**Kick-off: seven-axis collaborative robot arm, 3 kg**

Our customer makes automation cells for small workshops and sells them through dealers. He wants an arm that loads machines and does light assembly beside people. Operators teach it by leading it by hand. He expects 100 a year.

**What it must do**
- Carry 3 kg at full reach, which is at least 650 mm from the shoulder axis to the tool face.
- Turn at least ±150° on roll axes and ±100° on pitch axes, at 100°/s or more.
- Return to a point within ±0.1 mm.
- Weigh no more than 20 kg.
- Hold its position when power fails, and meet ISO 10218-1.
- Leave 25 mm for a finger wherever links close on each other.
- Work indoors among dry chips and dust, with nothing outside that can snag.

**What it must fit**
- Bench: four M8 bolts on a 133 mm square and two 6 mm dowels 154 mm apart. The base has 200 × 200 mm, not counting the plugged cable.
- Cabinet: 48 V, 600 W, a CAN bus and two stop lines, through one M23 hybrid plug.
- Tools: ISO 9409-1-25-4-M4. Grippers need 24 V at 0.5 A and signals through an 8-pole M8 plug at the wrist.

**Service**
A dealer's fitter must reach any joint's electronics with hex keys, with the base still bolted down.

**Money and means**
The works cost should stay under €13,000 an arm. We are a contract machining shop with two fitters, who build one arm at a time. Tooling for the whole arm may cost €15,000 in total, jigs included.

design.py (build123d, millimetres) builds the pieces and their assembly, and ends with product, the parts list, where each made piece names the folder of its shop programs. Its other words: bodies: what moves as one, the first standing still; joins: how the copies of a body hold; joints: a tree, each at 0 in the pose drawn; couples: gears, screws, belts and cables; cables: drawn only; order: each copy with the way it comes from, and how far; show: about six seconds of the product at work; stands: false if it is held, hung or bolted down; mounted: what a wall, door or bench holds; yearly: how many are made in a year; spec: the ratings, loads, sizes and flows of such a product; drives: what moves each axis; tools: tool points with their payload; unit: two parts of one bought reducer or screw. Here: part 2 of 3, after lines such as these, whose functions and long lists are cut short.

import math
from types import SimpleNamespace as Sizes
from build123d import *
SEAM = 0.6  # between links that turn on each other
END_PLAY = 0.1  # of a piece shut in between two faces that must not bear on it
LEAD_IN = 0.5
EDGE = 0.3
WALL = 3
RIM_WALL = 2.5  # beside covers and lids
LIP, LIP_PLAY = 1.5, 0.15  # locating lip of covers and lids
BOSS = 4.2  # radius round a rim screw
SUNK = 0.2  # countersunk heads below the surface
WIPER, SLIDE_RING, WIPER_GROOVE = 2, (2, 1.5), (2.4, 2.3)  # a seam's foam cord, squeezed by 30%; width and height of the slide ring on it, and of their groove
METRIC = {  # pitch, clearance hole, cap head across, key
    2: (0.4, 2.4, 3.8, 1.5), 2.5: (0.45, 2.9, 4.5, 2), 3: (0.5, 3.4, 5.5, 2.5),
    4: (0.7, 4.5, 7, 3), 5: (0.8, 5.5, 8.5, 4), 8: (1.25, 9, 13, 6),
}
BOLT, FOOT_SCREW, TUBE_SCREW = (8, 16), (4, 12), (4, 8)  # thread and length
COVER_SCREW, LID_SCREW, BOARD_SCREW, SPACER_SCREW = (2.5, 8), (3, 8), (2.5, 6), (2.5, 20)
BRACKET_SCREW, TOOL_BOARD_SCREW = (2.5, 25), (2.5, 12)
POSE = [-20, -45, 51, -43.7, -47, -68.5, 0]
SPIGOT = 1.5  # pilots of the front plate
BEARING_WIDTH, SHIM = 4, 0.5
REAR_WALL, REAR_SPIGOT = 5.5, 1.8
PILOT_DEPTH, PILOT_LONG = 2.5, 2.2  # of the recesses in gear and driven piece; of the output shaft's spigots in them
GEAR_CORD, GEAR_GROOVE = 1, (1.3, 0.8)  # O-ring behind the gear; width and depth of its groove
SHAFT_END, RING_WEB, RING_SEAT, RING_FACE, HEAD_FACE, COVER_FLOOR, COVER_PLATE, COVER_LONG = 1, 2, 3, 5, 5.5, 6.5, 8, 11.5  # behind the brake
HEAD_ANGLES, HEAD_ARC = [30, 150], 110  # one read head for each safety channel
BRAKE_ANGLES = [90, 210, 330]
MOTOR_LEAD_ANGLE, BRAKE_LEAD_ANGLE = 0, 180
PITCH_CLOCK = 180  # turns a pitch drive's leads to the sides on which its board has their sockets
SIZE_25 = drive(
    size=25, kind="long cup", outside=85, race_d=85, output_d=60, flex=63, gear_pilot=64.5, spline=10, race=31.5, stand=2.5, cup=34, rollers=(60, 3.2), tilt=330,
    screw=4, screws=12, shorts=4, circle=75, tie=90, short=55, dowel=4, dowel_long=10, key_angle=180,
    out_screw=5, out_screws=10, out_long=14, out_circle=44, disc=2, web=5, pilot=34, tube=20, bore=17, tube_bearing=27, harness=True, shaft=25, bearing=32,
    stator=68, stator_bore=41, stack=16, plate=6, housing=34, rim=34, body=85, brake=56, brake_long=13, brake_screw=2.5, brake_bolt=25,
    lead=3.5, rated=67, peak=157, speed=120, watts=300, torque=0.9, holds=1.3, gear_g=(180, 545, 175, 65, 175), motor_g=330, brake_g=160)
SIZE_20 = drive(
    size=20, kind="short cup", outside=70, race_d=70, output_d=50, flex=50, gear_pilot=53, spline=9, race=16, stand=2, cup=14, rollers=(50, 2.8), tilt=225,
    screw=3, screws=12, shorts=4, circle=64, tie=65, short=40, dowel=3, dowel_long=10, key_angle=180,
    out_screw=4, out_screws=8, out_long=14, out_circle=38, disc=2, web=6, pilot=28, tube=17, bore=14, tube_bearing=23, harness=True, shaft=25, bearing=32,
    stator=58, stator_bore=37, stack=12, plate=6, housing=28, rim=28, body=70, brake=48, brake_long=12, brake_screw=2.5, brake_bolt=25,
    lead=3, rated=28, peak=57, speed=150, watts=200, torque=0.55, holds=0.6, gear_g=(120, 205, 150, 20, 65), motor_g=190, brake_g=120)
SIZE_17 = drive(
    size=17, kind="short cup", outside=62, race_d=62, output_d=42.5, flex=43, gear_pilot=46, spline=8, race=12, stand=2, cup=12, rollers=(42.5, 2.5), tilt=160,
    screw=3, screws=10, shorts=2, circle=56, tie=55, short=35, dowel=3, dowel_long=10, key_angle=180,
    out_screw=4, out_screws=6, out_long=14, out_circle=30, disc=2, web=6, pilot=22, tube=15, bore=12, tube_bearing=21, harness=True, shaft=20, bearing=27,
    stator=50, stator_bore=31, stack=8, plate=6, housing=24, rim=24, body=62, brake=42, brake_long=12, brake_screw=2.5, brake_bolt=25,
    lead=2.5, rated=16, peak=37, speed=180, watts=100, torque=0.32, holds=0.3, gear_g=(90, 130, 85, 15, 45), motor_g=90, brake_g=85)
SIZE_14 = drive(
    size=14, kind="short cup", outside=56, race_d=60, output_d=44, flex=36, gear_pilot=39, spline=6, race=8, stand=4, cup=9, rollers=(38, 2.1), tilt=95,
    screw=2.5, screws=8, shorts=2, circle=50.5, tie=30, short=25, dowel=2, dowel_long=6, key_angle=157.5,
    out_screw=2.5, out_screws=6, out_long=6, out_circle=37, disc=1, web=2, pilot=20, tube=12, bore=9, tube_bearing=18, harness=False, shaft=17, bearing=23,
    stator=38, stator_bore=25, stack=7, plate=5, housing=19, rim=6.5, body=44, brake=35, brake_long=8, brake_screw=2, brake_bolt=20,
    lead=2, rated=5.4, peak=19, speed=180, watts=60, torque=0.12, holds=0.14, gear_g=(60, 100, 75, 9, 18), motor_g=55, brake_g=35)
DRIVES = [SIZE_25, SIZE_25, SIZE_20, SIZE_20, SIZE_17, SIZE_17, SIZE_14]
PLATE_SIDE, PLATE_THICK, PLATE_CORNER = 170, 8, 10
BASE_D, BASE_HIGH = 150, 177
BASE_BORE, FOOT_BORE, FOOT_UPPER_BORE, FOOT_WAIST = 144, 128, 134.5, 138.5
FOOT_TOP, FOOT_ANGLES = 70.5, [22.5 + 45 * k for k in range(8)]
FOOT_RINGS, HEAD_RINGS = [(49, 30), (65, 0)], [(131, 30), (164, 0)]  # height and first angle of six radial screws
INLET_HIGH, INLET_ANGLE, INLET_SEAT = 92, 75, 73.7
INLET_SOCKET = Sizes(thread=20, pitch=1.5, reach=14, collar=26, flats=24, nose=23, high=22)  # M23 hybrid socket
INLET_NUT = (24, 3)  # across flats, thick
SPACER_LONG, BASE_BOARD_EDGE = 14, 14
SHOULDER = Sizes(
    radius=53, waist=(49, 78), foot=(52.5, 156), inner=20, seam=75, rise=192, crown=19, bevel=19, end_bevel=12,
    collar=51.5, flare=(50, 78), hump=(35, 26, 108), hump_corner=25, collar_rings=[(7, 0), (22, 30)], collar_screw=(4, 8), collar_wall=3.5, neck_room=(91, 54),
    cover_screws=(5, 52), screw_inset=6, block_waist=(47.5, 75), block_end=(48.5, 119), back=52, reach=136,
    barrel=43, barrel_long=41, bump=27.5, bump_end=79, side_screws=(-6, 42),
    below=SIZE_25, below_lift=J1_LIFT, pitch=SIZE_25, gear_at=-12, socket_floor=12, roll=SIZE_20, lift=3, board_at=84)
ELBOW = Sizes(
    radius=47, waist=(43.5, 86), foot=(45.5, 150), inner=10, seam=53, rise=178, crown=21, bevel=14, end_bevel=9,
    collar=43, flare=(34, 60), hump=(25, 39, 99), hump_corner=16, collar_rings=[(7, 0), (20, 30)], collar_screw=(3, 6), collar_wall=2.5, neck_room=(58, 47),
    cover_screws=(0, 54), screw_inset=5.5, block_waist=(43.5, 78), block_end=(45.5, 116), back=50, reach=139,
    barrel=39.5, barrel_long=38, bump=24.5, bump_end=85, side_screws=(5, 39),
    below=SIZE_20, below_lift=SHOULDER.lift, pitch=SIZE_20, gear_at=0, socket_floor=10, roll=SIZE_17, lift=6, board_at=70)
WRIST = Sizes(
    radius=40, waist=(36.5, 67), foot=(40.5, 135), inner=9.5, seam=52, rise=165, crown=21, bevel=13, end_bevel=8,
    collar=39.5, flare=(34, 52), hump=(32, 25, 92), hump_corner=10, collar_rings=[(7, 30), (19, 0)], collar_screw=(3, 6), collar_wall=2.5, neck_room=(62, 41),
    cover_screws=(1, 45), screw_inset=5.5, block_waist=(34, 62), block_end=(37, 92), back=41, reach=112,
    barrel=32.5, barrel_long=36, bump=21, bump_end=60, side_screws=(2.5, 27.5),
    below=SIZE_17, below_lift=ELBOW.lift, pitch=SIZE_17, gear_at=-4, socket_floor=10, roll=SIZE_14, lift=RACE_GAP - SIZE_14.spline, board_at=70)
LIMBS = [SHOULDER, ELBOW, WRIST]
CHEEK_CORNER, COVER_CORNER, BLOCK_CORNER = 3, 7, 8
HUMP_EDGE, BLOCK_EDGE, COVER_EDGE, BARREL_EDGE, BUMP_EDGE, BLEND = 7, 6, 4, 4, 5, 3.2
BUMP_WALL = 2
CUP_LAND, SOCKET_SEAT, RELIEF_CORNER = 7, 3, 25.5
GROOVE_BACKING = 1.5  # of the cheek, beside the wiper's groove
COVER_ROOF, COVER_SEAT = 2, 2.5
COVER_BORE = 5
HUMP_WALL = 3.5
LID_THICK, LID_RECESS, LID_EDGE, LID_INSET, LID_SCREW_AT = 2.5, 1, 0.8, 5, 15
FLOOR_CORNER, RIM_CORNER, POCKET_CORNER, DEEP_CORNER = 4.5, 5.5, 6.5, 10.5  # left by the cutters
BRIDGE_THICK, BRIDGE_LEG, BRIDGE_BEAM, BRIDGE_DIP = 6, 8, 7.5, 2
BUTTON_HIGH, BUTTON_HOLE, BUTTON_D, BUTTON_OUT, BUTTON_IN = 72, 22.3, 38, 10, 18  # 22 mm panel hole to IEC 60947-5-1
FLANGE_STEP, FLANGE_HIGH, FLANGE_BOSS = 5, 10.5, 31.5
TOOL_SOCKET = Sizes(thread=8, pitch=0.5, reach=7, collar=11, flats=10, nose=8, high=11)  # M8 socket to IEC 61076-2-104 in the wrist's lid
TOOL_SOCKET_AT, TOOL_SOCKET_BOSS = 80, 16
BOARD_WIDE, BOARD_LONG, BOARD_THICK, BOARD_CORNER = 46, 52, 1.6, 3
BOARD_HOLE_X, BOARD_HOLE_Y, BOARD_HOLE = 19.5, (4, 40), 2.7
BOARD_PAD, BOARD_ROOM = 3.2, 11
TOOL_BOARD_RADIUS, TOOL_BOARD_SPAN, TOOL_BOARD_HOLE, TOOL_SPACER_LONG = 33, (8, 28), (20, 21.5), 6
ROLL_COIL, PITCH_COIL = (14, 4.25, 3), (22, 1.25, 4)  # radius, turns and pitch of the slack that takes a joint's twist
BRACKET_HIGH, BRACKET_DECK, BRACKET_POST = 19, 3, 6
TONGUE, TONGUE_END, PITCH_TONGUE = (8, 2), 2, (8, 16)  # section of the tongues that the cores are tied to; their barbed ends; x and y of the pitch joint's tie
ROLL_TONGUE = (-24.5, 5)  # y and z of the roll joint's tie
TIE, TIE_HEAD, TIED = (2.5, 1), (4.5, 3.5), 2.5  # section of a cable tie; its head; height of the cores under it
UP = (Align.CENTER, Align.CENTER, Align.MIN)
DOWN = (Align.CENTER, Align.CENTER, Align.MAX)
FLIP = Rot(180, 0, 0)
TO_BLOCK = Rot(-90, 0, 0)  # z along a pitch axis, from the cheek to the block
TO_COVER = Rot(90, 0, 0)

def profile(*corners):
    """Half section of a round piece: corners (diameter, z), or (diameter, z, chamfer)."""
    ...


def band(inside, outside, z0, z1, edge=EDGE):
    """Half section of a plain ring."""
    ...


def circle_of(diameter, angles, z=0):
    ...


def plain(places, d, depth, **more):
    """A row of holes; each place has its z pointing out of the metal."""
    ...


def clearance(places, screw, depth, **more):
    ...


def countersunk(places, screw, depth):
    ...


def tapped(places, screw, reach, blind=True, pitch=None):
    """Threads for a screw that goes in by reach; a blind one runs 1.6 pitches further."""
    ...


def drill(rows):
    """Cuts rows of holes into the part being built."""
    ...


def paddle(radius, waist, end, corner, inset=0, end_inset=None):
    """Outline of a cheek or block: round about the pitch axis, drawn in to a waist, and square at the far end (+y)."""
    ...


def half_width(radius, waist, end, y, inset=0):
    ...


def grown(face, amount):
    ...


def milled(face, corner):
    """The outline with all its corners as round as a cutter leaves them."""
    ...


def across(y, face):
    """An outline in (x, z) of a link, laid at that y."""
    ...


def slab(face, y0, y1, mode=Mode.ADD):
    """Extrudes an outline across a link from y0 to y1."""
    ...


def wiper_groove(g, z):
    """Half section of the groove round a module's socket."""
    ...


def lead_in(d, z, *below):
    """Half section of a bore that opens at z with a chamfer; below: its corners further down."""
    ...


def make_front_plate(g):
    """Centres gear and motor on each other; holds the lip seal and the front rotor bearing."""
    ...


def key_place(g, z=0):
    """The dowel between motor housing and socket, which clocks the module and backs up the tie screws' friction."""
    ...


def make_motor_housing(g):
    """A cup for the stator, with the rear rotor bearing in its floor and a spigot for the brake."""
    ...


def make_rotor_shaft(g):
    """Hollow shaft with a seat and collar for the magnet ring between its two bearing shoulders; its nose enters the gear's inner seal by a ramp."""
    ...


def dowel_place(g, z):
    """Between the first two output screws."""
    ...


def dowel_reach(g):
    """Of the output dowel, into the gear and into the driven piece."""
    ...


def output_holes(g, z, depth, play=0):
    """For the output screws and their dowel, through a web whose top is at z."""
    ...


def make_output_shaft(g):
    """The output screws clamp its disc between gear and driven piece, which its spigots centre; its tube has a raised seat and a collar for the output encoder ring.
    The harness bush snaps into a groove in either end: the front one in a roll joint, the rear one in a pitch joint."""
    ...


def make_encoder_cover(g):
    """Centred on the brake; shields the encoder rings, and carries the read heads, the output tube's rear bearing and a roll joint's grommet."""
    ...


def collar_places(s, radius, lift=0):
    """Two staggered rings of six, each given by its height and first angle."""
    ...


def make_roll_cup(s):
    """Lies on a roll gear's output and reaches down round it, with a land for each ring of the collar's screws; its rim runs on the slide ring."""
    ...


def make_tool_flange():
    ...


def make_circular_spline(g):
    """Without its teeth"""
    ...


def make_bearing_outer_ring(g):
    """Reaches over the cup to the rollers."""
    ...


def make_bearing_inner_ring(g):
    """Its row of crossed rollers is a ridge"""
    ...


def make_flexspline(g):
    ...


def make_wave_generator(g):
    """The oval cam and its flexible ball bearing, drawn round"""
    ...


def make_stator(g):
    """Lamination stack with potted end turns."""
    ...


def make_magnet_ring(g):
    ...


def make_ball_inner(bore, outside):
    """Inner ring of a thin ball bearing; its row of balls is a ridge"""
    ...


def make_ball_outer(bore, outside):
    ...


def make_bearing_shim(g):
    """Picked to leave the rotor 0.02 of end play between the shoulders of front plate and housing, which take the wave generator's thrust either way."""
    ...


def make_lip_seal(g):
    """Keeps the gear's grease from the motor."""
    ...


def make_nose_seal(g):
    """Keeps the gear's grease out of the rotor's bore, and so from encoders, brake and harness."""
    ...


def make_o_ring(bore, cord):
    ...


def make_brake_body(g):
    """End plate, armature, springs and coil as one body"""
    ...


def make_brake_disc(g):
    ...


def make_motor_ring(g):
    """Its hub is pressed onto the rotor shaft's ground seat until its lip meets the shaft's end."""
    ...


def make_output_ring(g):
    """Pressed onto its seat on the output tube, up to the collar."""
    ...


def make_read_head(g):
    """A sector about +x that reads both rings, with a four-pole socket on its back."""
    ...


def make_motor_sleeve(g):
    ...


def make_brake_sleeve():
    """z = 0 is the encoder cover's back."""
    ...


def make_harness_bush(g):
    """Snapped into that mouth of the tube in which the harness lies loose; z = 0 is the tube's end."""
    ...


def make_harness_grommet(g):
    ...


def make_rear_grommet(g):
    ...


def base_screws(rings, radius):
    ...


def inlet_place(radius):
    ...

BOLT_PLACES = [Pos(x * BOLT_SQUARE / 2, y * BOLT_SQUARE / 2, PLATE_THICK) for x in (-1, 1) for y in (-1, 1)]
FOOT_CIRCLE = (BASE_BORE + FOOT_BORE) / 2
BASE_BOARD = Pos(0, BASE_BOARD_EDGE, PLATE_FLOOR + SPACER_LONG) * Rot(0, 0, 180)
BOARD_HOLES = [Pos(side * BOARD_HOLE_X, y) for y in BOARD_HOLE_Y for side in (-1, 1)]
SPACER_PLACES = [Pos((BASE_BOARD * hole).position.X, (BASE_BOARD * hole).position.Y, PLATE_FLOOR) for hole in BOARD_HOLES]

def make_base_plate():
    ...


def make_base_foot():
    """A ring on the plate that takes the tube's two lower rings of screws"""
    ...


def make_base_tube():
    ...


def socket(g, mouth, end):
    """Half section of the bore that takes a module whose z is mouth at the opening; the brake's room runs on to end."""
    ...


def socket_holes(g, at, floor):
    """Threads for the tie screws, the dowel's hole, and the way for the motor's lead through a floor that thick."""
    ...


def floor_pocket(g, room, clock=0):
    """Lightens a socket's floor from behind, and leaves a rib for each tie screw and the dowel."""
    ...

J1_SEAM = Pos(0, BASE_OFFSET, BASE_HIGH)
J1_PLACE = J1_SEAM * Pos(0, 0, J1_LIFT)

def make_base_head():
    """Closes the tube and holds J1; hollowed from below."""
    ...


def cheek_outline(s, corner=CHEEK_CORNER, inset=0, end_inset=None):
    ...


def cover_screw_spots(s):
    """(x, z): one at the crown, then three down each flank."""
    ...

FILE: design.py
def rim_pocket(outline, spots, inset):
    """The room inside a rim, with a boss round each screw."""
    with BuildSketch() as room:
        add(outline)
        with Locations(spots):
            Circle(BOSS + (inset - BOSS) / 2, mode=Mode.SUBTRACT)
    return room.face()


def cheek_room(s):
    return rim_pocket(cheek_outline(s, CHEEK_CORNER - RIM_WALL, RIM_WALL), cover_screw_spots(s), s.screw_inset)


def cheek_floor(s):
    with BuildSketch() as room:
        add(Pos(0, -s.rise) * milled(cheek_room(s), RIM_CORNER))
        Circle(s.radius - WALL, mode=Mode.INTERSECT)
    return Pos(0, s.rise) * floor_pocket(s.pitch, room.face(), -PITCH_CLOCK)


def pitch_place(s):
    """The pitch module in its cheek."""
    return Pos(0, s.gear_at, s.rise) * TO_BLOCK * Rot(0, 0, PITCH_CLOCK)


def cheek_board(s):
    return Pos(0, -s.inner - WALL - BOARD_ROOM, s.board_at) * TO_COVER


def cup_top(s):
    return s.below_lift + s.below.face + s.below.web


def flare_section(s, z, share):
    """Section of the neck, from the round collar (share 0) to the flat-backed hump (1)."""
    (wide, deep, _), r, sag = s.hump, s.collar, HUMP_EDGE * (1 - math.sqrt(0.5))
    on_collar = lambda a: (r * math.cos(math.radians(a)), r * math.sin(math.radians(a)))
    pairs = [((r, -s.inner), (wide, -s.inner)), (on_collar(0), (wide, deep - HUMP_EDGE)), (on_collar(30), (wide - sag, deep - sag)), (on_collar(60), (wide - HUMP_EDGE, deep)), ((0, r), (0, deep))]
    right = [Vector(*a, z) + (Vector(*b, z) - Vector(*a, z)) * share for a, b in pairs]
    left = [Vector(-p.X, p.Y, z) for p in right]
    back = Edge.make_three_point_arc(right[3], right[4], left[3]) if share < 1 else Edge.make_line(right[3], left[3])
    return Wire([Edge.make_line(*right[:2]), Edge.make_three_point_arc(*right[1:4]), back, Edge.make_three_point_arc(*left[3:0:-1]), Edge.make_line(left[1], left[0]), Edge.make_line(left[0], right[0])])


def hump_outline(s, low, inset=0):
    wide, _, top = s.hump
    with BuildSketch() as sketch:
        with Locations((0, low)):
            Rectangle(2 * (wide - inset), top - inset - low, align=(Align.CENTER, Align.MIN))
        fillet(sketch.vertices().group_by(Axis.Y)[-1], s.hump_corner - inset)
    return sketch.face()


def cheek_holes(s):
    board = cheek_board(s)
    button = [plain([Pos(0, s.hump[1], BUTTON_HIGH) * TO_BLOCK], BUTTON_HOLE, HUMP_WALL)] if s is ELBOW else []
    return [
        tapped([Pos(x, -s.seam, z) * TO_COVER for x, z in cover_screw_spots(s)], COVER_SCREW[0], COVER_SCREW[1] - COVER_SEAT),
        tapped([board * hole for hole in BOARD_HOLES], BOARD_SCREW[0], BOARD_SCREW[1] - BOARD_THICK),
        countersunk(collar_places(s, s.collar), s.collar_screw[0], s.collar_wall + 0.5),
        *socket_holes(s.pitch, pitch_place(s), s.socket_floor), *button,
    ]


def cheek_rooms(s):
    """Pockets under the cover, each as outline, from y and to y; four ribs carry the board"""
    g, board = s.pitch, cheek_board(s)
    shelf, ledge, floor, roof = s.gear_at + g.back - s.socket_floor, board.position.Y, -s.inner - WALL, cup_top(s) + RIM_WALL
    with BuildSketch() as bay:
        add(cheek_room(s))
        with Locations((0, roof)):
            Rectangle(4 * s.radius, s.rise - roof - 10, align=(Align.CENTER, Align.MIN), mode=Mode.INTERSECT)
        with Locations((0, s.rise)):
            Circle(g.outside / 2 + WALL, mode=Mode.SUBTRACT)
    with BuildSketch() as ribbed:
        add(bay.face())
        with Locations((0, s.rise)):
            Circle(g.wiper_radius + WIPER_GROOVE[0] / 2 + GROOVE_BACKING, mode=Mode.SUBTRACT)
        for hole in BOARD_HOLES:
            tip = (board * hole).position
            root = min(cover_screw_spots(s), key=lambda spot: math.dist(spot, (tip.X, tip.Z)))
            SlotArc(Edge.make_line((tip.X, tip.Z), root), 2 * BOARD_PAD, mode=Mode.SUBTRACT)
    with BuildSketch() as hollow:
        add(ribbed.face())
        add(hump_outline(s, roof, HUMP_WALL), mode=Mode.INTERSECT)
    return [
        (milled(cheek_room(s), RIM_CORNER), -s.seam, shelf), (milled(bay.face(), POCKET_CORNER), shelf, ledge),
        (milled(ribbed.face(), POCKET_CORNER), ledge, floor), (milled(hollow.face(), DEEP_CORNER), floor, s.hump[1] - HUMP_WALL),
        (cheek_floor(s), shelf, s.gear_at + g.back - SOCKET_SEAT)]


def cheek_body(s):
    """Hump, flare, neck, collar and cheek."""
    (low, high), foot = s.flare, s.rise - s.foot[1]
    with BuildPart() as part:
        slab(hump_outline(s, high), -s.inner, s.hump[1])
        fillet(part.faces().sort_by(Axis.Y)[-1].edges().filter_by(lambda e: e.center().Z > high + 1), HUMP_EDGE)
        add(Solid.make_loft([flare_section(s, low + (high - low) * k / 8, round((1 - math.cos(math.pi * k / 8)) / 2, 6)) for k in range(9)]))
        extrude(Face(flare_section(s, low, 0)), amount=low - foot - CHEEK_CORNER, dir=(0, 0, -1))
        revolve(profile((0, SEAM), (2 * s.collar, SEAM, LEAD_IN), (2 * s.collar, foot + CHEEK_CORNER), (0, foot + CHEEK_CORNER)))
        with BuildSketch(mode=Mode.PRIVATE) as root:
            add(cheek_outline(s))
            Rectangle(2 * s.collar, foot + CHEEK_CORNER, align=(Align.CENTER, Align.MIN), mode=Mode.INTERSECT)
        slab(root.face(), -s.inner, 0)
        slab(cheek_outline(s), -s.seam, -s.inner)
    return part.part


def make_cheek_link(s):
    g, body = s.pitch, cheek_body(s)
    with BuildPart() as part:
        add(body)
        for room in cheek_rooms(s):
            slab(*room, Mode.SUBTRACT)

        # Seat for the roll cup, with room for its screws
        seat, (neck, ceiling) = 2 * (s.collar - s.collar_wall), s.neck_room
        bore = lead_in(seat, -SEAM, (seat, -cup_top(s)), (neck, -cup_top(s)), (neck, -ceiling))
        add(FLIP * Solid.revolve(bore, 360, Axis.Z), mode=Mode.SUBTRACT)

        # Socket for the pitch module, and the wiper's groove round it
        mouth = -s.inner - s.gear_at
        for section in (socket(g, mouth, g.back - s.socket_floor), wiper_groove(g, mouth)):
            add(pitch_place(s) * Solid.revolve(section, 360, Axis.Z), mode=Mode.SUBTRACT)
        drill(cheek_holes(s))
    return part.part


def cover_holes(s):
    return [clearance([Pos(x, -s.seam - s.crown, z) * TO_COVER for x, z in cover_screw_spots(s)], COVER_SCREW[0], s.crown, recess=(COVER_BORE, s.crown - COVER_SEAT))]


def cover_lip(s):
    return grown(milled(cheek_room(s), RIM_CORNER), -LIP_PLAY)


def inside_lip(lip):
    return milled(grown(lip, -LIP), RIM_CORNER)


def cover_rooms(s):
    """Three steps that follow the bevel, each as outline, from y and to y"""
    outlines = inside_lip(cover_lip(s)), cheek_outline(s, RIM_CORNER, s.screw_inset + 7.5), cheek_outline(s, RIM_CORNER, s.bevel + 2)
    levels = [-s.seam - height for height in (-LIP, 0.25 * s.crown, 0.65 * s.crown, s.crown - COVER_ROOF)]
    return list(zip(outlines, levels, levels[1:]))


def cover_body(s):
    """A crowned bevel round a flat top."""
    drawn_in = lambda height: 0.35 * height + 0.65 * height**2
    corner = lambda height: CHEEK_CORNER + (COVER_CORNER - CHEEK_CORNER) * height
    with BuildPart() as part:
        loft([across(-s.seam - s.crown * h, cheek_outline(s, corner(h), s.bevel * drawn_in(h), s.end_bevel * drawn_in(h))) for h in (0, 0.5, 1)])
        fillet(part.faces().sort_by(Axis.Y)[0].edges(), COVER_EDGE)
    return part.part


def make_cover(s):
    body = cover_body(s)
    with BuildPart() as part:
        add(body)
        slab(cover_lip(s), -s.seam, -s.seam + LIP)
        for room in cover_rooms(s):
            slab(*room, Mode.SUBTRACT)
        drill(cover_holes(s))
    return part.part


# ================================================================ block links: origin on the pitch axis, z out to the roll seam, lid toward +y
def block_outline(s, inset=0):
    return paddle(s.radius, s.block_waist, s.block_end, BLOCK_CORNER - inset, inset)


def lid_screw_spots(s):
    """(x, z): one at the crown, two beside the hub and two in the far corners."""
    flank = lambda y, inset: half_width(s.radius, s.block_waist, s.block_end, y, inset)
    far = s.block_end[1] - LID_INSET - 1.5
    return [(0, LID_INSET - s.radius)] + [(side * flank(y, inset), y) for y, inset in ((LID_SCREW_AT, LID_INSET), (far, LID_INSET + 1.5)) for side in (-1, 1)]


def block_room(s):
    with BuildSketch() as room:
        add(rim_pocket(block_outline(s, WALL), lid_screw_spots(s), LID_INSET))
    return room.faces().sort_by(SortBy.AREA)[-1]


def output_place(s):
    """The pitch module as its block sees it."""
    return Pos(0, s.gear_at, 0) * TO_BLOCK * Rot(0, 0, PITCH_CLOCK)


def roll_place(s):
    return Pos(0, 0, s.reach + s.lift)


def socket_end(s):
    """Of the roll module's room in the bump, along the module."""
    return s.bump_end + BUMP_WALL - s.reach - s.lift


def web_top(s):
    return s.gear_at + s.pitch.face + s.pitch.web


def pad_high(s):
    """Lifts the board until its plugs pass over the output screws' heads."""
    return s.pitch.out_screw - 1


def block_board(s):
    return Pos(0, web_top(s) + pad_high(s), s.block_waist[1] - BOARD_HOLE_Y[1]) * TO_BLOCK * Rot(0, 0, 180)


TOOL_BOARD_FOOT = Pos(0, web_top(WRIST), 0) * TO_BLOCK
TOOL_BOARD_HOLES = [Pos(side * TOOL_BOARD_HOLE[0], TOOL_BOARD_HOLE[1]) for side in (-1, 1)]


def side_screw_places(s, x):
    return [Pos(side * x, y, s.block_waist[1]) * Rot(0, side * 90, 0) for side in (-1, 1) for y in s.side_screws]


def block_holes(s):
    floor = s.barrel_long + s.lift + s.roll.back
    rows = output_holes(s.pitch, s.pitch.face + s.pitch.web, s.pitch.web)
    web = [plain([output_place(s) * p for p in row.places], row.d, row.depth, reamed=row.reamed) for row in rows]
    if s is WRIST:
        web.append(tapped([TOOL_BOARD_FOOT * hole for hole in TOOL_BOARD_HOLES], TOOL_BOARD_SCREW[0], s.pitch.web, blind=False))
    return [
        tapped([Pos(x, s.back - LID_THICK, z) * TO_BLOCK for x, z in lid_screw_spots(s)], LID_SCREW[0], LID_SCREW[1] + SUNK - LID_THICK),
        tapped([block_board(s) * hole for hole in BOARD_HOLES[:2]], BOARD_SCREW[0], BOARD_SCREW[1] - BOARD_THICK),
        countersunk(side_screw_places(s, s.block_waist[0]), LID_SCREW[0], WALL + 0.5),
        *web, *socket_holes(s.roll, roll_place(s), floor),
    ]


def gear_relief(s):
    """Undercut round the pitch gear; it keeps clear of the bay."""
    with BuildSketch() as relief:
        Circle(s.radius - WALL)
        with Locations((0, s.pitch.outside / 2 + 1)):
            Rectangle(2 * s.radius, s.radius, align=(Align.CENTER, Align.MIN), mode=Mode.SUBTRACT)
        fillet(relief.vertices().group_by(Axis.Y)[-1], RELIEF_CORNER)
    return relief.face()


def barrel_body(s):
    """The barrel, and behind it the bump that holds brake and encoders."""
    shoulder, end = s.reach - s.barrel_long, s.bump_end
    with BuildPart() as part:
        with BuildSketch(Plane.YZ) as sketch:
            Polygon((0, end), (s.bump, end), (s.bump, shoulder), (s.barrel, shoulder), (s.barrel, s.reach), (0, s.reach), align=None)
            corner = lambda r, z: sketch.vertices().sort_by_distance((r, z, 0))[0]
            fillet(corner(s.bump, end), BUMP_EDGE)
            fillet([corner(s.barrel, shoulder), corner(s.bump, shoulder)], BARREL_EDGE)
            chamfer(corner(s.barrel, s.reach), LEAD_IN)
        revolve(axis=Axis.Z)
    return part.part


def board_pads(s):
    return [(p.X, p.Z) for p in ((block_board(s) * hole).position for hole in BOARD_HOLES[:2])]


def block_rooms(s):
    """Pockets under the lid, each as outline, from y and to y"""
    with BuildSketch() as bay:
        add(block_room(s))
        with Locations((0, LID_SCREW_AT + 6)):
            Rectangle(4 * s.radius, s.reach - s.barrel_long - LID_SCREW_AT - 6, align=(Align.CENTER, Align.MIN), mode=Mode.INTERSECT)
        add(grown(gear_relief(s), RIM_WALL), mode=Mode.SUBTRACT)
        for x, z in board_pads(s):
            SlotArc(Edge.make_line((x / 2, z / 2), (x, z)), 2 * BOARD_PAD + 1, mode=Mode.SUBTRACT)
    return [(milled(block_room(s), RIM_CORNER), s.back - LID_THICK, web_top(s)), (milled(bay.face(), POCKET_CORNER), web_top(s), SEAM - s.inner + WALL)]


def block_body(s):
    """Block and barrel, blended."""
    barrel = barrel_body(s)
    with BuildPart() as part:
        slab(block_outline(s), SEAM - s.inner, s.back - LID_THICK)
        fillet(part.faces().sort_by(Axis.Y)[0].edges(), BLOCK_EDGE)
        block = part.part
        add(barrel)
        fillet(new_edges(block, barrel, combined=part.part), BLEND)
    return part.part


def make_block_link(s):
    g, face, body = s.pitch, SEAM - s.inner, block_body(s)
    with BuildPart() as part:
        add(body)

        # Rooms, and two pads for the board
        for room in block_rooms(s):
            slab(*room, Mode.SUBTRACT)
        with Locations([Pos(x, web_top(s), z) * TO_BLOCK for x, z in board_pads(s)]):
            Cylinder(BOARD_PAD, pad_high(s), align=UP)

        # Room for the pitch gear, its pilot and the harness
        room = profile(
            (0, face - s.gear_at), (g.outside + 1.5 + 2 * EDGE, face - s.gear_at), (g.outside + 1.5, face - s.gear_at + EDGE), (g.outside + 1.5, g.face),
            (g.pilot + 2 * EDGE, g.face), (g.pilot, g.face + EDGE), (g.pilot, g.face + PILOT_DEPTH), (g.bore + 2, g.face + PILOT_DEPTH), (g.bore + 2, g.face + g.web), (0, g.face + g.web))
        add(output_place(s) * Solid.revolve(room, 360, Axis.Z), mode=Mode.SUBTRACT)
        slab(gear_relief(s), face + BLOCK_EDGE, s.gear_at + g.face, Mode.SUBTRACT)

        # Socket for the roll module, and the wiper's groove round it
        add(roll_place(s) * Solid.revolve(socket(s.roll, -s.lift, socket_end(s)), 360, Axis.Z), mode=Mode.SUBTRACT)
        if s is not WRIST:
            revolve(wiper_groove(s.roll, s.reach), mode=Mode.SUBTRACT)
        drill(block_holes(s))
    return part.part


TOOL_SOCKET_PLACE = Pos(0, WRIST.back, TOOL_SOCKET_AT) * TO_BLOCK


def lid_holes(s):
    outlet = [tapped([TOOL_SOCKET_PLACE], TOOL_SOCKET.thread, LID_THICK + LIP, blind=False, pitch=TOOL_SOCKET.pitch)] if s is WRIST else []
    return [countersunk([Pos(x, s.back, z) * TO_BLOCK for x, z in lid_screw_spots(s)], LID_SCREW[0], LID_THICK), *outlet]


def lid_lip(s):
    return grown(milled(block_room(s), RIM_CORNER), -LIP_PLAY)


def lid_recess(s):
    """The wrist's lid keeps a boss for the tool socket."""
    with BuildSketch() as recess:
        add(inside_lip(lid_lip(s)))
        if s is WRIST:
            SlotArc(Edge.make_line((0, TOOL_SOCKET_AT), (0, s.reach)), TOOL_SOCKET_BOSS, mode=Mode.SUBTRACT)
    return milled(recess.face(), RIM_CORNER - 0.2) if s is WRIST else inside_lip(lid_lip(s))


def make_lid(s):
    """Flat cover on the far side of a block"""
    under = s.back - LID_THICK
    with BuildPart() as part:
        slab(block_outline(s), under, s.back)
        chamfer(part.faces().sort_by(Axis.Y)[-1].edges(), LID_EDGE)
        slab(lid_lip(s), under - LIP, under)
        slab(lid_recess(s), under - LIP, under + LID_RECESS, Mode.SUBTRACT)
        drill(lid_holes(s))
    return part.part


def bridge_half(s):
    return s.block_waist[0] - WALL - END_PLAY / 2


def bridge_holes(s):
    return [
        tapped(side_screw_places(s, bridge_half(s)), LID_SCREW[0], LID_SCREW[1] + SUNK - WALL),
        tapped([block_board(s) * hole for hole in BOARD_HOLES[2:]], BOARD_SCREW[0], BOARD_SCREW[1] - BOARD_THICK),
    ]


def make_bridge(s):
    """Spans a block between its side screws and carries the board's far end"""
    half, ledge, (low, high) = bridge_half(s), web_top(s) + pad_high(s), s.side_screws
    with BuildPart() as part:
        with BuildSketch(Plane.XY.offset(s.block_waist[1] - BRIDGE_THICK / 2)):
            with Locations((0, low - 4)):
                Rectangle(2 * half, max(high, ledge) + 8 - low, align=(Align.CENTER, Align.MIN))
            with Locations((0, ledge - BRIDGE_BEAM)):
                RectangleRounded(2 * (half - BRIDGE_LEG), 100, 3.5, align=(Align.CENTER, Align.MAX), mode=Mode.SUBTRACT)
            with Locations((0, ledge)):
                RectangleRounded(BOARD_WIDE + 4, 100, 1.6, align=(Align.CENTER, Align.MIN), mode=Mode.SUBTRACT)
                RectangleRounded(2 * (BOARD_HOLE_X - BOARD_PAD), 2 * BRIDGE_DIP, 1.6, mode=Mode.SUBTRACT)
        extrude(amount=BRIDGE_THICK)
        drill(bridge_holes(s))
    return part.part


def slide_ring_sizes(g):
    """Inner and outer diameter."""
    return 2 * g.wiper_radius - SLIDE_RING[0], 2 * g.wiper_radius + SLIDE_RING[0]


def make_slide_ring(g):
    """Closes a turning seam. The foam ring under it stands still and presses it on the turning link"""
    with BuildPart() as part:
        revolve(band(*slide_ring_sizes(g), 0, SLIDE_RING[1], 0))
    return part.part


# ================================================================ boards, bracket and standard parts
def make_drive_board():
    with BuildPart() as part:
        with BuildSketch():
            RectangleRounded(BOARD_WIDE, BOARD_LONG, BOARD_CORNER, align=(Align.CENTER, Align.MIN))
            with Locations(BOARD_HOLES):
                Circle(BOARD_HOLE / 2, mode=Mode.SUBTRACT)
        extrude(amount=BOARD_THICK)
    return part.part


def make_tool_board():
    near, far = TOOL_BOARD_SPAN
    with BuildPart() as part:
        with BuildSketch():
            Circle(TOOL_BOARD_RADIUS)
            with Locations((0, near)):
                Rectangle(2 * TOOL_BOARD_RADIUS, far - near, align=(Align.CENTER, Align.MIN), mode=Mode.INTERSECT)
            with Locations(TOOL_BOARD_HOLES):
                Circle(BOARD_HOLE / 2, mode=Mode.SUBTRACT)
        extrude(amount=BOARD_THICK)
    return part.part


# Where the cores are tied, on a cheek's board: z along them toward the tongue's end, x across their row, the tongue toward -y
DECK_TOP = BOARD_THICK + BRACKET_HIGH
ROLL_GRIP = Plane((ROLL_COIL[0], *ROLL_TONGUE), x_dir=(-1, 0, 0), z_dir=(0, 0, -1)).location
PITCH_GRIP = Plane((*PITCH_TONGUE, DECK_TOP + TIED / 2), x_dir=(0, -1, 0), z_dir=(-1, 0, 0)).location


def make_cable_bracket():
    """A deck on two posts under the board's near screws, with a tongue for the roll joint's harness and one for the pitch joint's"""
    (wide, thick), half, posts = TONGUE, BRACKET_POST / 2, BOARD_HOLES[:2]
    near, foot = BOARD_HOLE_Y[0], ROLL_TONGUE[0] - TIED / 2 - thick
    leg, corner = ROLL_COIL[0] + wide / 2 + 1, (Align.MIN, Align.MIN)
    with BuildPart() as part:
        with BuildSketch(Plane.XY.offset(DECK_TOP)):
            with Locations((0, near)):
                SlotCenterToCenter(2 * BOARD_HOLE_X, BRACKET_POST)
            with Locations((BOARD_HOLE_X - half, near)):
                Rectangle(BRACKET_POST, PITCH_TONGUE[1] + wide / 2 - near, align=corner)
            with Locations((leg, foot)):
                Rectangle(BRACKET_POST, near + half - foot, align=corner)
            with Locations((leg - wide - 1, foot)):
                Rectangle(wide + 1, thick, align=corner)
        extrude(amount=-BRACKET_DECK)
        with Locations([post * Pos(0, 0, BOARD_THICK) for post in posts]):
            Cylinder(half, BRACKET_HIGH - BRACKET_DECK, align=UP)
            Cylinder(METRIC[BRACKET_SCREW[0]][1] / 2, BRACKET_HIGH, align=UP, mode=Mode.SUBTRACT)
        for grip, long in ((ROLL_GRIP, DECK_TOP - ROLL_TONGUE[1]), (PITCH_GRIP, BOARD_HOLE_X - PITCH_TONGUE[0])):
            with Locations(grip * Pos(0, -(TIED + thick) / 2, TONGUE_END)):
                Box(wide, thick, long + TONGUE_END, align=DOWN)
                Box(wide + 2 * TIE[1], thick, TONGUE_END, align=UP)
    return part.part


def make_cable_tie():
    """Drawn tight round a tongue and the cores on it."""
    (wide, thick), (band_wide, band_thick), (head, head_out) = TONGUE, TIE, TIE_HEAD
    with BuildPart() as part:
        with BuildSketch():
            with Locations((0, -thick / 2)):
                RectangleRounded(wide + 2 * band_thick, thick + TIED + 2 * band_thick, band_thick)
                Rectangle(wide, thick + TIED, mode=Mode.SUBTRACT)
        extrude(amount=band_wide / 2, both=True)
        with Locations((-wide / 2 - band_thick, -thick / 2, band_wide / 2)):
            Box(head_out, head, head, align=(Align.MAX, Align.CENTER, Align.MAX))
    return part.part


def make_cap_screw(d, long):
    """ISO 4762"""
    head, key = METRIC[d][2:]
    with BuildPart() as part:
        revolve(profile((0, -long), (d, -long, 0.12 * d), (d, 0), (head, 0), (head, d, 0.09 * d), (0, d)))
        with BuildSketch(Plane.XY.offset(d)):
            RegularPolygon(key / 2, 6, major_radius=False)
        extrude(amount=-0.55 * d, mode=Mode.SUBTRACT)
    return part.part


def make_flat_screw(d, long):
    """ISO 10642"""
    with BuildPart() as part:
        revolve(profile((0, -long), (d, -long, 0.1 * d), (d, -0.62 * d), (2.24 * d, 0), (0, 0)))
        with BuildSketch():
            RegularPolygon((d + 1) / 4, 6, major_radius=False)
        extrude(amount=-0.44 * d, mode=Mode.SUBTRACT)
    return part.part


def make_pin(d, long):
    """ISO 2338"""
    with BuildPart() as part:
        revolve(profile((0, 0), (d, 0, d / 10), (d, long, d / 10), (0, long)))
    return part.part


def make_spacer(long):
    with BuildPart() as part:
        revolve(band(BOARD_HOLE, 5, 0, long, 0.1))
    return part.part


def make_panel_socket(p):
    """Round socket with spanner flats on its collar; z = 0 is its seat. Without its contacts"""
    with BuildPart() as part:
        with BuildSketch():
            Circle(p.collar / 2)
            Rectangle(p.collar + 1, p.flats, mode=Mode.INTERSECT)
        extrude(amount=3)
        revolve(profile((0, -p.reach), (p.thread, -p.reach, LEAD_IN), (p.thread, 1), (p.nose, 1), (p.nose, p.high, EDGE), (p.nose - 2, p.high), (p.nose - 2, 3), (0, 3)))
    return part.part


def make_socket_nut():
    """z = 0 is the face that bears on the tube."""
    flats, thick = INLET_NUT
    with BuildPart() as part:
        with BuildSketch():
            RegularPolygon(flats / 2, 6, major_radius=False)
            Circle(INLET_SOCKET.thread / 2, mode=Mode.SUBTRACT)
        extrude(amount=-thick)
    return part.part


def make_button():
    """Flat palm button; z = 0 is the panel's face."""
    with BuildPart() as part:
        revolve(profile((0, -BUTTON_IN), (20, -BUTTON_IN), (20, -12), (22, -12, LEAD_IN), (22, 0), (26, 0), (26, 2, LEAD_IN), (18, 2), (18, 4), (0, 4)))
        with Locations((0, 0, 4)):
            Cylinder(BUTTON_D / 2, BUTTON_OUT - 4, align=UP)
        fillet(part.edges().group_by(Axis.Z)[-1], 3)
    return part.part


def make_button_nut():
    with BuildPart() as part:
        revolve(band(22, 27, -HUMP_WALL - 4, -HUMP_WALL))
    return part.part


BODIES = ["base", "link 1", "link 2", "link 3", "link 4", "link 5", "link 6", "flange"]
BASE = Pos(0, 0, BOLT[1] - PLATE_THICK)  # the top of the steel bench; the bench is left out, so the bolts' tips stand at z = 0
LINK = [BASE, BASE * J1_SEAM * Rot(0, 0, POSE[0])]  # each body's frame
FIXED, TURNED = [BASE * J1_PLACE], [BASE * J1_PLACE * Rot(0, 0, POSE[0])]  # each module's frame, and that of its output
BOARD = [BASE * BASE_BOARD]
for k, s in enumerate(LIMBS):
    cheek = LINK[-1]
    block = cheek * Pos(0, 0, s.rise) * Rot(0, POSE[2 * k + 1], 0)
    twist = Rot(0, 0, POSE[2 * k + 2])
    LINK += [block, block * Pos(0, 0, s.reach) * twist]
    FIXED += [cheek * pitch_place(s), block * roll_place(s)]
    TURNED += [block * output_place(s), block * roll_place(s) * twist]
    BOARD += [cheek * cheek_board(s), block * block_board(s)]
CHEEK, BLOCK = LINK[1:7:2], LINK[2:7:2]
BUTTON = LINK[3] * Pos(0, ELBOW.hump[1], BUTTON_HIGH) * TO_BLOCK
INLET = BASE * inlet_place(INLET_SEAT)[0]
INLET_NUT_PLACE = BASE * inlet_place(math.sqrt(BASE_BORE**2 - INLET_NUT[0] ** 2) / 2)[0]

TOOL_POINT = TURNED[6] * Pos(0, 0, SIZE_14.face + FLANGE_HIGH)
OUTLET = BLOCK[2] * TOOL_SOCKET_PLACE
TOOL_BOARD = BLOCK[2] * TOOL_BOARD_FOOT * Pos(0, 0, TOOL_SPACER_LONG)
CHEEK_BOARD = BOARD[1:7:2]
SUNK_IN = Pos(0, 0, -SUNK)
SLIDE_RING_HIGH = SEAM - SLIDE_RING[1]
WIPER_HIGH = (SLIDE_RING_HIGH - WIPER_GROOVE[1]) / 2
HEAD_PLACES = circle_of(0, HEAD_ANGLES)


def fixed(g, piece, places=(Location(),)):
    """Copies of a piece in each module of that size."""
    return [frame * place * piece for frame, size in zip(FIXED, DRIVES) if size is g for place in places]


def turned(g, piece, places=(Location(),)):
    return [frame * place * piece for frame, size in zip(TURNED, DRIVES) if size is g for place in places]


def rotor_bearings(g):
    return [Pos(0, 0, -g.plate - SPIGOT), Pos(0, 0, g.back + REAR_WALL - BEARING_WIDTH)]


def gear_screws(g, angles):
    return circle_of(g.circle, angles, g.top)


def brake_screws(g):
    return [p * FLIP for p in circle_of(g.brake_circle, BRAKE_ANGLES, g.brake_back - COVER_PLATE)]


def output_screws(g):
    return circle_of(g.out_circle, g.output_angles, g.face + g.web)


def wiper_bore(g):
    return 2 * g.wiper_radius - WIPER


def lead_places(g):
    """Where the leads of motor and brake leave a module."""
    return circle_of(2 * g.lead_radius, [MOTOR_LEAD_ANGLE]), circle_of(g.brake_circle, [BRAKE_LEAD_ANGLE], g.brake_back - COVER_PLATE)


def bush_places(g):
    """At the end toward the cheek, where the slack lies: the front of the roll joint of that size, and the rear of its pitch joint."""
    roll = DRIVES.index(g)
    return [TURNED[roll] * Pos(0, 0, g.face + PILOT_LONG), TURNED[roll + 1] * Pos(0, 0, g.end) * Rot(0, 180, 0)]


def gear_ring_bore(g):
    return g.gear_ring + GEAR_GROOVE[0] - GEAR_CORD


def copies(piece, places):
    return [place * piece for place in places]


# Every screw's place has its z pointing out of the hole
FOOT_SCREWS = [BASE * p * FLIP * SUNK_IN for p in circle_of(FOOT_CIRCLE, FOOT_ANGLES)]
TUBE_SCREWS = [BASE * p * SUNK_IN for p in base_screws(FOOT_RINGS + HEAD_RINGS, BASE_D / 2)]
SPACER_SCREWS = [BOARD[0] * hole * Pos(0, 0, BOARD_THICK) for hole in BOARD_HOLES]
BOARD_SCREWS = [board * hole * Pos(0, 0, BOARD_THICK) for k, board in enumerate(BOARD[1:], 1) for hole in BOARD_HOLES[2 * (k % 2):]]
BRACKET_SCREWS = [board * hole * Pos(0, 0, DECK_TOP) for board in CHEEK_BOARD for hole in BOARD_HOLES[:2]]
TOOL_BOARD_SCREWS = [TOOL_BOARD * hole * Pos(0, 0, BOARD_THICK) for hole in TOOL_BOARD_HOLES]
COLLAR_SCREWS = [[cheek * p * SUNK_IN for p in collar_places(s, s.collar)] for cheek, s in zip(CHEEK, LIMBS)]
COVER_SCREWS = [cheek * Pos(x, -s.seam - COVER_SEAT, z) * TO_COVER for cheek, s in zip(CHEEK, LIMBS) for x, z in cover_screw_spots(s)]
LID_SCREWS = [block * Pos(x, s.back, z) * TO_BLOCK * SUNK_IN for block, s in zip(BLOCK, LIMBS) for x, z in lid_screw_spots(s)]
SIDE_SCREWS = [block * p * SUNK_IN for block, s in zip(BLOCK, LIMBS) for p in side_screw_places(s, s.block_waist[0])]

# Each limb's turning seams: under its collar, and on its cheek's inner face
SEAMS = [[cheek, cheek * Pos(0, -s.inner, s.rise) * TO_BLOCK] for cheek, s in zip(CHEEK, LIMBS)]
WIPERS, SLIDE_RINGS = ([[seam * Pos(0, 0, z) for seam in seams] for seams in SEAMS] for z in (WIPER_HIGH, SLIDE_RING_HIGH))

if __name__ == "__main__":
    assembly = Compound(children=[
        # Base
        BASE * make_base_plate(),  # Base plate-1
        BASE * make_base_foot(),  # Base foot-1
        BASE * make_base_tube(),  # Base tube-1
        BASE * make_base_head(),  # Base head-1
        INLET * make_panel_socket(INLET_SOCKET),  # Base socket-1
        INLET_NUT_PLACE * make_socket_nut(),  # Base socket nut-1
        *copies(make_cap_screw(*BOLT), [BASE * p for p in BOLT_PLACES]),  # Mounting bolt
        *copies(make_flat_screw(*FOOT_SCREW), FOOT_SCREWS),  # Foot screw
        *copies(make_flat_screw(*TUBE_SCREW), TUBE_SCREWS),  # Tube screw
        *copies(make_spacer(SPACER_LONG), [BASE * p for p in SPACER_PLACES]),  # Spacer
        *copies(make_cap_screw(*SPACER_SCREW), SPACER_SCREWS),  # Spacer screw
        # Links 1 and 2
        CHEEK[0] * make_cheek_link(SHOULDER),  # Shoulder cheek-1
        CHEEK[0] * make_cover(SHOULDER),  # Shoulder cover-1
        BLOCK[0] * make_block_link(SHOULDER),  # Shoulder block-1
        BLOCK[0] * make_lid(SHOULDER),  # Shoulder lid-1
        BLOCK[0] * make_bridge(SHOULDER),  # Shoulder bridge-1
        TURNED[0] * make_roll_cup(SHOULDER),  # Shoulder cup-1
        *copies(make_o_ring(wiper_bore(SHOULDER.pitch), WIPER), WIPERS[0]),  # Shoulder wiper
        *copies(make_slide_ring(SHOULDER.pitch), SLIDE_RINGS[0]),  # Shoulder slide ring
        *copies(make_flat_screw(*SHOULDER.collar_screw), COLLAR_SCREWS[0]),  # Shoulder collar screw
        # Links 3 and 4
        CHEEK[1] * make_cheek_link(ELBOW),  # Elbow cheek-1
        CHEEK[1] * make_cover(ELBOW),  # Elbow cover-1
        BLOCK[1] * make_block_link(ELBOW),  # Elbow block-1
        BLOCK[1] * make_lid(ELBOW),  # Elbow lid-1
        BLOCK[1] * make_bridge(ELBOW),  # Elbow bridge-1
        TURNED[2] * make_roll_cup(ELBOW),  # Elbow cup-1
        *copies(make_o_ring(wiper_bore(ELBOW.pitch), WIPER), WIPERS[1]),  # Elbow wiper
        *copies(make_slide_ring(ELBOW.pitch), SLIDE_RINGS[1]),  # Elbow slide ring
        *copies(make_flat_screw(*ELBOW.collar_screw), COLLAR_SCREWS[1]),  # Elbow collar screw
        # Links 5 and 6
        CHEEK[2] * make_cheek_link(WRIST),  # Wrist cheek-1
        CHEEK[2] * make_cover(WRIST),  # Wrist cover-1
        BLOCK[2] * make_block_link(WRIST),  # Wrist block-1
        BLOCK[2] * make_lid(WRIST),  # Wrist lid-1
        BLOCK[2] * make_bridge(WRIST),  # Wrist bridge-1
        TURNED[4] * make_roll_cup(WRIST),  # Wrist cup-1
        *copies(make_o_ring(wiper_bore(WRIST.pitch), WIPER), WIPERS[2]),  # Wrist wiper
        *copies(make_slide_ring(WRIST.pitch), SLIDE_RINGS[2]),  # Wrist slide ring
        *copies(make_flat_screw(*WRIST.collar_screw), COLLAR_SCREWS[2]),  # Wrist collar screw
        # Pieces that the links share
        *copies(make_drive_board(), BOARD),  # Drive board
        *copies(make_cap_screw(*BOARD_SCREW), BOARD_SCREWS),  # Board screw
        *copies(make_cap_screw(*COVER_SCREW), COVER_SCREWS),  # Cover screw
        *copies(make_flat_screw(*LID_SCREW), LID_SCREWS),  # Lid screw
        *copies(make_flat_screw(*LID_SCREW), SIDE_SCREWS),  # Side screw
        *copies(make_cable_bracket(), CHEEK_BOARD),  # Cable bracket
        *copies(make_cap_screw(*BRACKET_SCREW), BRACKET_SCREWS),  # Bracket screw
        *copies(make_cable_tie(), [board * grip for board in CHEEK_BOARD for grip in (ROLL_GRIP, PITCH_GRIP)]),  # Cable tie
        *copies(make_brake_sleeve(), [frame * lead_places(g)[1][0] for frame, g in zip(FIXED, DRIVES)]),  # Brake sleeve
        BUTTON * make_button(),  # Button-1
        BUTTON * make_button_nut(),  # Button nut-1
        TURNED[6] * make_tool_flange(),  # Tool flange-1
        OUTLET * make_panel_socket(TOOL_SOCKET),  # Tool socket-1
        TOOL_BOARD * make_tool_board(),  # Tool board-1
        *copies(make_spacer(TOOL_SPACER_LONG), [BLOCK[2] * TOOL_BOARD_FOOT * hole for hole in TOOL_BOARD_HOLES]),  # Tool board spacer
        *copies(make_cap_screw(*TOOL_BOARD_SCREW), TOOL_BOARD_SCREWS),  # Tool board screw
        # Drives of J1 and J2
        *fixed(SIZE_25, make_motor_housing(SIZE_25)),  # Motor housing 25
        *fixed(SIZE_25, make_front_plate(SIZE_25)),  # Front plate 25
        *fixed(SIZE_25, make_rotor_shaft(SIZE_25)),  # Rotor shaft 25
        *turned(SIZE_25, make_output_shaft(SIZE_25)),  # Output shaft 25
        *fixed(SIZE_25, make_encoder_cover(SIZE_25)),  # Encoder cover 25
        *fixed(SIZE_25, make_circular_spline(SIZE_25)),  # Circular spline 25
        *fixed(SIZE_25, make_bearing_outer_ring(SIZE_25)),  # Roller bearing outer 25
        *turned(SIZE_25, make_bearing_inner_ring(SIZE_25)),  # Roller bearing inner 25
        *turned(SIZE_25, make_flexspline(SIZE_25)),  # Flexspline 25
        *turned(SIZE_25, make_nose_seal(SIZE_25)),  # Nose seal 25
        *fixed(SIZE_25, make_wave_generator(SIZE_25)),  # Wave generator 25
        *fixed(SIZE_25, make_stator(SIZE_25)),  # Stator 25
        *fixed(SIZE_25, make_magnet_ring(SIZE_25)),  # Magnet ring 25
        *fixed(SIZE_25, make_bearing_shim(SIZE_25)),  # Bearing shim 25
        *fixed(SIZE_25, make_lip_seal(SIZE_25)),  # Lip seal 25
        *fixed(SIZE_25, make_brake_body(SIZE_25)),  # Brake 25
        *fixed(SIZE_25, make_brake_disc(SIZE_25)),  # Brake disc 25
        *fixed(SIZE_25, make_motor_ring(SIZE_25)),  # Motor encoder ring 25
        *turned(SIZE_25, make_output_ring(SIZE_25)),  # Output encoder ring 25
        *fixed(SIZE_25, make_read_head(SIZE_25), HEAD_PLACES),  # Read head 25
        *fixed(SIZE_25, make_ball_outer(SIZE_25.shaft, SIZE_25.bearing), rotor_bearings(SIZE_25)),  # Rotor bearing outer 25
        *fixed(SIZE_25, make_ball_inner(SIZE_25.shaft, SIZE_25.bearing), rotor_bearings(SIZE_25)),  # Rotor bearing inner 25
        *fixed(SIZE_25, make_ball_outer(SIZE_25.tube, SIZE_25.tube_bearing), [Pos(0, 0, SIZE_25.end)]),  # Tube bearing outer 25
        *turned(SIZE_25, make_ball_inner(SIZE_25.tube, SIZE_25.tube_bearing), [Pos(0, 0, SIZE_25.end)]),  # Tube bearing inner 25
        *fixed(SIZE_25, make_o_ring(gear_ring_bore(SIZE_25), GEAR_CORD), [Pos(0, 0, GEAR_GROOVE[1] / 2)]),  # Gear O-ring 25
        *fixed(SIZE_25, make_motor_sleeve(SIZE_25), lead_places(SIZE_25)[0]),  # Motor sleeve 25
        *copies(make_harness_bush(SIZE_25), bush_places(SIZE_25)),  # Harness bush 25
        TURNED[1] * make_harness_grommet(SIZE_25),  # Harness grommet 25-1
        FIXED[0] * make_rear_grommet(SIZE_25),  # Rear grommet 25-1
        *turned(SIZE_25, make_pin(SIZE_25.dowel, SIZE_25.dowel_long), dowel_place(SIZE_25, SIZE_25.ring - dowel_reach(SIZE_25))),  # Dowel 25
        *fixed(SIZE_25, make_pin(SIZE_25.dowel, SIZE_25.dowel_long), key_place(SIZE_25, -SIZE_25.dowel_long / 2)),  # Housing dowel 25
        *fixed(SIZE_25, make_cap_screw(SIZE_25.screw, SIZE_25.short), gear_screws(SIZE_25, SIZE_25.short_angles)),  # Gear screw 25
        *fixed(SIZE_25, make_cap_screw(SIZE_25.screw, SIZE_25.tie), gear_screws(SIZE_25, SIZE_25.tie_angles)),  # Tie screw 25
        *fixed(SIZE_25, make_cap_screw(SIZE_25.brake_screw, SIZE_25.brake_bolt), brake_screws(SIZE_25)),  # Brake screw 25
        *turned(SIZE_25, make_cap_screw(SIZE_25.out_screw, SIZE_25.out_long), output_screws(SIZE_25)),  # Output screw 25
        # Drives of J3 and J4
        *fixed(SIZE_20, make_motor_housing(SIZE_20)),  # Motor housing 20
        *fixed(SIZE_20, make_front_plate(SIZE_20)),  # Front plate 20
        *fixed(SIZE_20, make_rotor_shaft(SIZE_20)),  # Rotor shaft 20
        *turned(SIZE_20, make_output_shaft(SIZE_20)),  # Output shaft 20
        *fixed(SIZE_20, make_encoder_cover(SIZE_20)),  # Encoder cover 20
        *fixed(SIZE_20, make_circular_spline(SIZE_20)),  # Circular spline 20
        *fixed(SIZE_20, make_bearing_outer_ring(SIZE_20)),  # Roller bearing outer 20
        *turned(SIZE_20, make_bearing_inner_ring(SIZE_20)),  # Roller bearing inner 20
        *turned(SIZE_20, make_flexspline(SIZE_20)),  # Flexspline 20
        *turned(SIZE_20, make_nose_seal(SIZE_20)),  # Nose seal 20
        *fixed(SIZE_20, make_wave_generator(SIZE_20)),  # Wave generator 20
        *fixed(SIZE_20, make_stator(SIZE_20)),  # Stator 20
        *fixed(SIZE_20, make_magnet_ring(SIZE_20)),  # Magnet ring 20
        *fixed(SIZE_20, make_bearing_shim(SIZE_20)),  # Bearing shim 20
        *fixed(SIZE_20, make_lip_seal(SIZE_20)),  # Lip seal 20
        *fixed(SIZE_20, make_brake_body(SIZE_20)),  # Brake 20
        *fixed(SIZE_20, make_brake_disc(SIZE_20)),  # Brake disc 20
        *fixed(SIZE_20, make_motor_ring(SIZE_20)),  # Motor encoder ring 20
        *turned(SIZE_20, make_output_ring(SIZE_20)),  # Output encoder ring 20
        *fixed(SIZE_20, make_read_head(SIZE_20), HEAD_PLACES),  # Read head 20
        *fixed(SIZE_20, make_ball_outer(SIZE_20.shaft, SIZE_20.bearing), rotor_bearings(SIZE_20)),  # Rotor bearing outer 20
        *fixed(SIZE_20, make_ball_inner(SIZE_20.shaft, SIZE_20.bearing), rotor_bearings(SIZE_20)),  # Rotor bearing inner 20
        *fixed(SIZE_20, make_ball_outer(SIZE_20.tube, SIZE_20.tube_bearing), [Pos(0, 0, SIZE_20.end)]),  # Tube bearing outer 20
        *turned(SIZE_20, make_ball_inner(SIZE_20.tube, SIZE_20.tube_bearing), [Pos(0, 0, SIZE_20.end)]),  # Tube bearing inner 20
        *fixed(SIZE_20, make_o_ring(gear_ring_bore(SIZE_20), GEAR_CORD), [Pos(0, 0, GEAR_GROOVE[1] / 2)]),  # Gear O-ring 20
        *fixed(SIZE_20, make_motor_sleeve(SIZE_20), lead_places(SIZE_20)[0]),  # Motor sleeve 20
        *copies(make_harness_bush(SIZE_20), bush_places(SIZE_20)),  # Harness bush 20
        TURNED[3] * make_harness_grommet(SIZE_20),  # Harness grommet 20-1
        FIXED[2] * make_rear_grommet(SIZE_20),  # Rear grommet 20-1
        *turned(SIZE_20, make_pin(SIZE_20.dowel, SIZE_20.dowel_long), dowel_place(SIZE_20, SIZE_20.ring - dowel_reach(SIZE_20))),  # Dowel 20
        *fixed(SIZE_20, make_pin(SIZE_20.dowel, SIZE_20.dowel_long), key_place(SIZE_20, -SIZE_20.dowel_long / 2)),  # Housing dowel 20
        *fixed(SIZE_20, make_cap_screw(SIZE_20.screw, SIZE_20.short), gear_screws(SIZE_20, SIZE_20.short_angles)),  # Gear screw 20
        *fixed(SIZE_20, make_cap_screw(SIZE_20.screw, SIZE_20.tie), gear_screws(SIZE_20, SIZE_20.tie_angles)),  # Tie screw 20
        *fixed(SIZE_20, make_cap_screw(SIZE_20.brake_screw, SIZE_20.brake_bolt), brake_screws(SIZE_20)),  # Brake screw 20
        *turned(SIZE_20, make_cap_screw(SIZE_20.out_screw, SIZE_20.out_long), output_screws(SIZE_20)),  # Output screw 20
        # Drives of J5 and J6
        *fixed(SIZE_17, make_motor_housing(SIZE_17)),  # Motor housing 17
        *fixed(SIZE_17, make_front_plate(SIZE_17)),  # Front plate 17
        *fixed(SIZE_17, make_rotor_shaft(SIZE_17)),  # Rotor shaft 17
        *turned(SIZE_17, make_output_shaft(SIZE_17)),  # Output shaft 17
        *fixed(SIZE_17, make_encoder_cover(SIZE_17)),  # Encoder cover 17
        *fixed(SIZE_17, make_circular_spline(SIZE_17)),  # Circular spline 17
        *fixed(SIZE_17, make_bearing_outer_ring(SIZE_17)),  # Roller bearing outer 17
        *turned(SIZE_17, make_bearing_inner_ring(SIZE_17)),  # Roller bearing inner 17
        *turned(SIZE_17, make_flexspline(SIZE_17)),  # Flexspline 17
        *turned(SIZE_17, make_nose_seal(SIZE_17)),  # Nose seal 17
        *fixed(SIZE_17, make_wave_generator(SIZE_17)),  # Wave generator 17
        *fixed(SIZE_17, make_stator(SIZE_17)),  # Stator 17
        *fixed(SIZE_17, make_magnet_ring(SIZE_17)),  # Magnet ring 17
        *fixed(SIZE_17, make_bearing_shim(SIZE_17)),  # Bearing shim 17
        *fixed(SIZE_17, make_lip_seal(SIZE_17)),  # Lip seal 17
        *fixed(SIZE_17, make_brake_body(SIZE_17)),  # Brake 17
        *fixed(SIZE_17, make_brake_disc(SIZE_17)),  # Brake disc 17
        *fixed(SIZE_17, make_motor_ring(SIZE_17)),  # Motor encoder ring 17
        *turned(SIZE_17, make_output_ring(SIZE_17)),  # Output encoder ring 17
        *fixed(SIZE_17, make_read_head(SIZE_17), HEAD_PLACES),  # Read head 17
        *fixed(SIZE_17, make_ball_outer(SIZE_17.shaft, SIZE_17.bearing), rotor_bearings(SIZE_17)),  # Rotor bearing outer 17
        *fixed(SIZE_17, make_ball_inner(SIZE_17.shaft, SIZE_17.bearing), rotor_bearings(SIZE_17)),  # Rotor bearing inner 17
        *fixed(SIZE_17, make_ball_outer(SIZE_17.tube, SIZE_17.tube_bearing), [Pos(0, 0, SIZE_17.end)]),  # Tube bearing outer 17
        *turned(SIZE_17, make_ball_inner(SIZE_17.tube, SIZE_17.tube_bearing), [Pos(0, 0, SIZE_17.end)]),  # Tube bearing inner 17
        *fixed(SIZE_17, make_o_ring(gear_ring_bore(SIZE_17), GEAR_CORD), [Pos(0, 0, GEAR_GROOVE[1] / 2)]),  # Gear O-ring 17
        *fixed(SIZE_17, make_motor_sleeve(SIZE_17), lead_places(SIZE_17)[0]),  # Motor sleeve 17
        *copies(make_harness_bush(SIZE_17), bush_places(SIZE_17)),  # Harness bush 17
        TURNED[5] * make_harness_grommet(SIZE_17),  # Harness grommet 17-1
        FIXED[4] * make_rear_grommet(SIZE_17),  # Rear grommet 17-1
        *turned(SIZE_17, make_pin(SIZE_17.dowel, SIZE_17.dowel_long), dowel_place(SIZE_17, SIZE_17.ring - dowel_reach(SIZE_17))),  # Dowel 17
        *fixed(SIZE_17, make_pin(SIZE_17.dowel, SIZE_17.dowel_long), key_place(SIZE_17, -SIZE_17.dowel_long / 2)),  # Housing dowel 17
        *fixed(SIZE_17, make_cap_screw(SIZE_17.screw, SIZE_17.short), gear_screws(SIZE_17, SIZE_17.short_angles)),  # Gear screw 17
        *fixed(SIZE_17, make_cap_screw(SIZE_17.screw, SIZE_17.tie), gear_screws(SIZE_17, SIZE_17.tie_angles)),  # Tie screw 17
        *fixed(SIZE_17, make_cap_screw(SIZE_17.brake_screw, SIZE_17.brake_bolt), brake_screws(SIZE_17)),  # Brake screw 17
        *turned(SIZE_17, make_cap_screw(SIZE_17.out_screw, SIZE_17.out_long), output_screws(SIZE_17)),  # Output screw 17
        # Drive of J7
        *fixed(SIZE_14, make_motor_housing(SIZE_14)),  # Motor housing 14
        *fixed(SIZE_14, make_front_plate(SIZE_14)),  # Front plate 14
        *fixed(SIZE_14, make_rotor_shaft(SIZE_14)),  # Rotor shaft 14
        *turned(SIZE_14, make_output_shaft(SIZE_14)),  # Output shaft 14
        *fixed(SIZE_14, make_encoder_cover(SIZE_14)),  # Encoder cover 14
        *fixed(SIZE_14, make_circular_spline(SIZE_14)),  # Circular spline 14
        *fixed(SIZE_14, make_bearing_outer_ring(SIZE_14)),  # Roller bearing outer 14
        *turned(SIZE_14, make_bearing_inner_ring(SIZE_14)),  # Roller bearing inner 14
        *turned(SIZE_14, make_flexspline(SIZE_14)),  # Flexspline 14
        *turned(SIZE_14, make_nose_seal(SIZE_14)),  # Nose seal 14
        *fixed(SIZE_14, make_wave_generator(SIZE_14)),  # Wave generator 14
        *fixed(SIZE_14, make_stator(SIZE_14)),  # Stator 14
        *fixed(SIZE_14, make_magnet_ring(SIZE_14)),  # Magnet ring 14
        *fixed(SIZE_14, make_bearing_shim(SIZE_14)),  # Bearing shim 14
        *fixed(SIZE_14, make_lip_seal(SIZE_14)),  # Lip seal 14
        *fixed(SIZE_14, make_brake_body(SIZE_14)),  # Brake 14
        *fixed(SIZE_14, make_brake_disc(SIZE_14)),  # Brake disc 14
        *fixed(SIZE_14, make_motor_ring(SIZE_14)),  # Motor encoder ring 14
        *turned(SIZE_14, make_output_ring(SIZE_14)),  # Output encoder ring 14
        *fixed(SIZE_14, make_read_head(SIZE_14), HEAD_PLACES),  # Read head 14
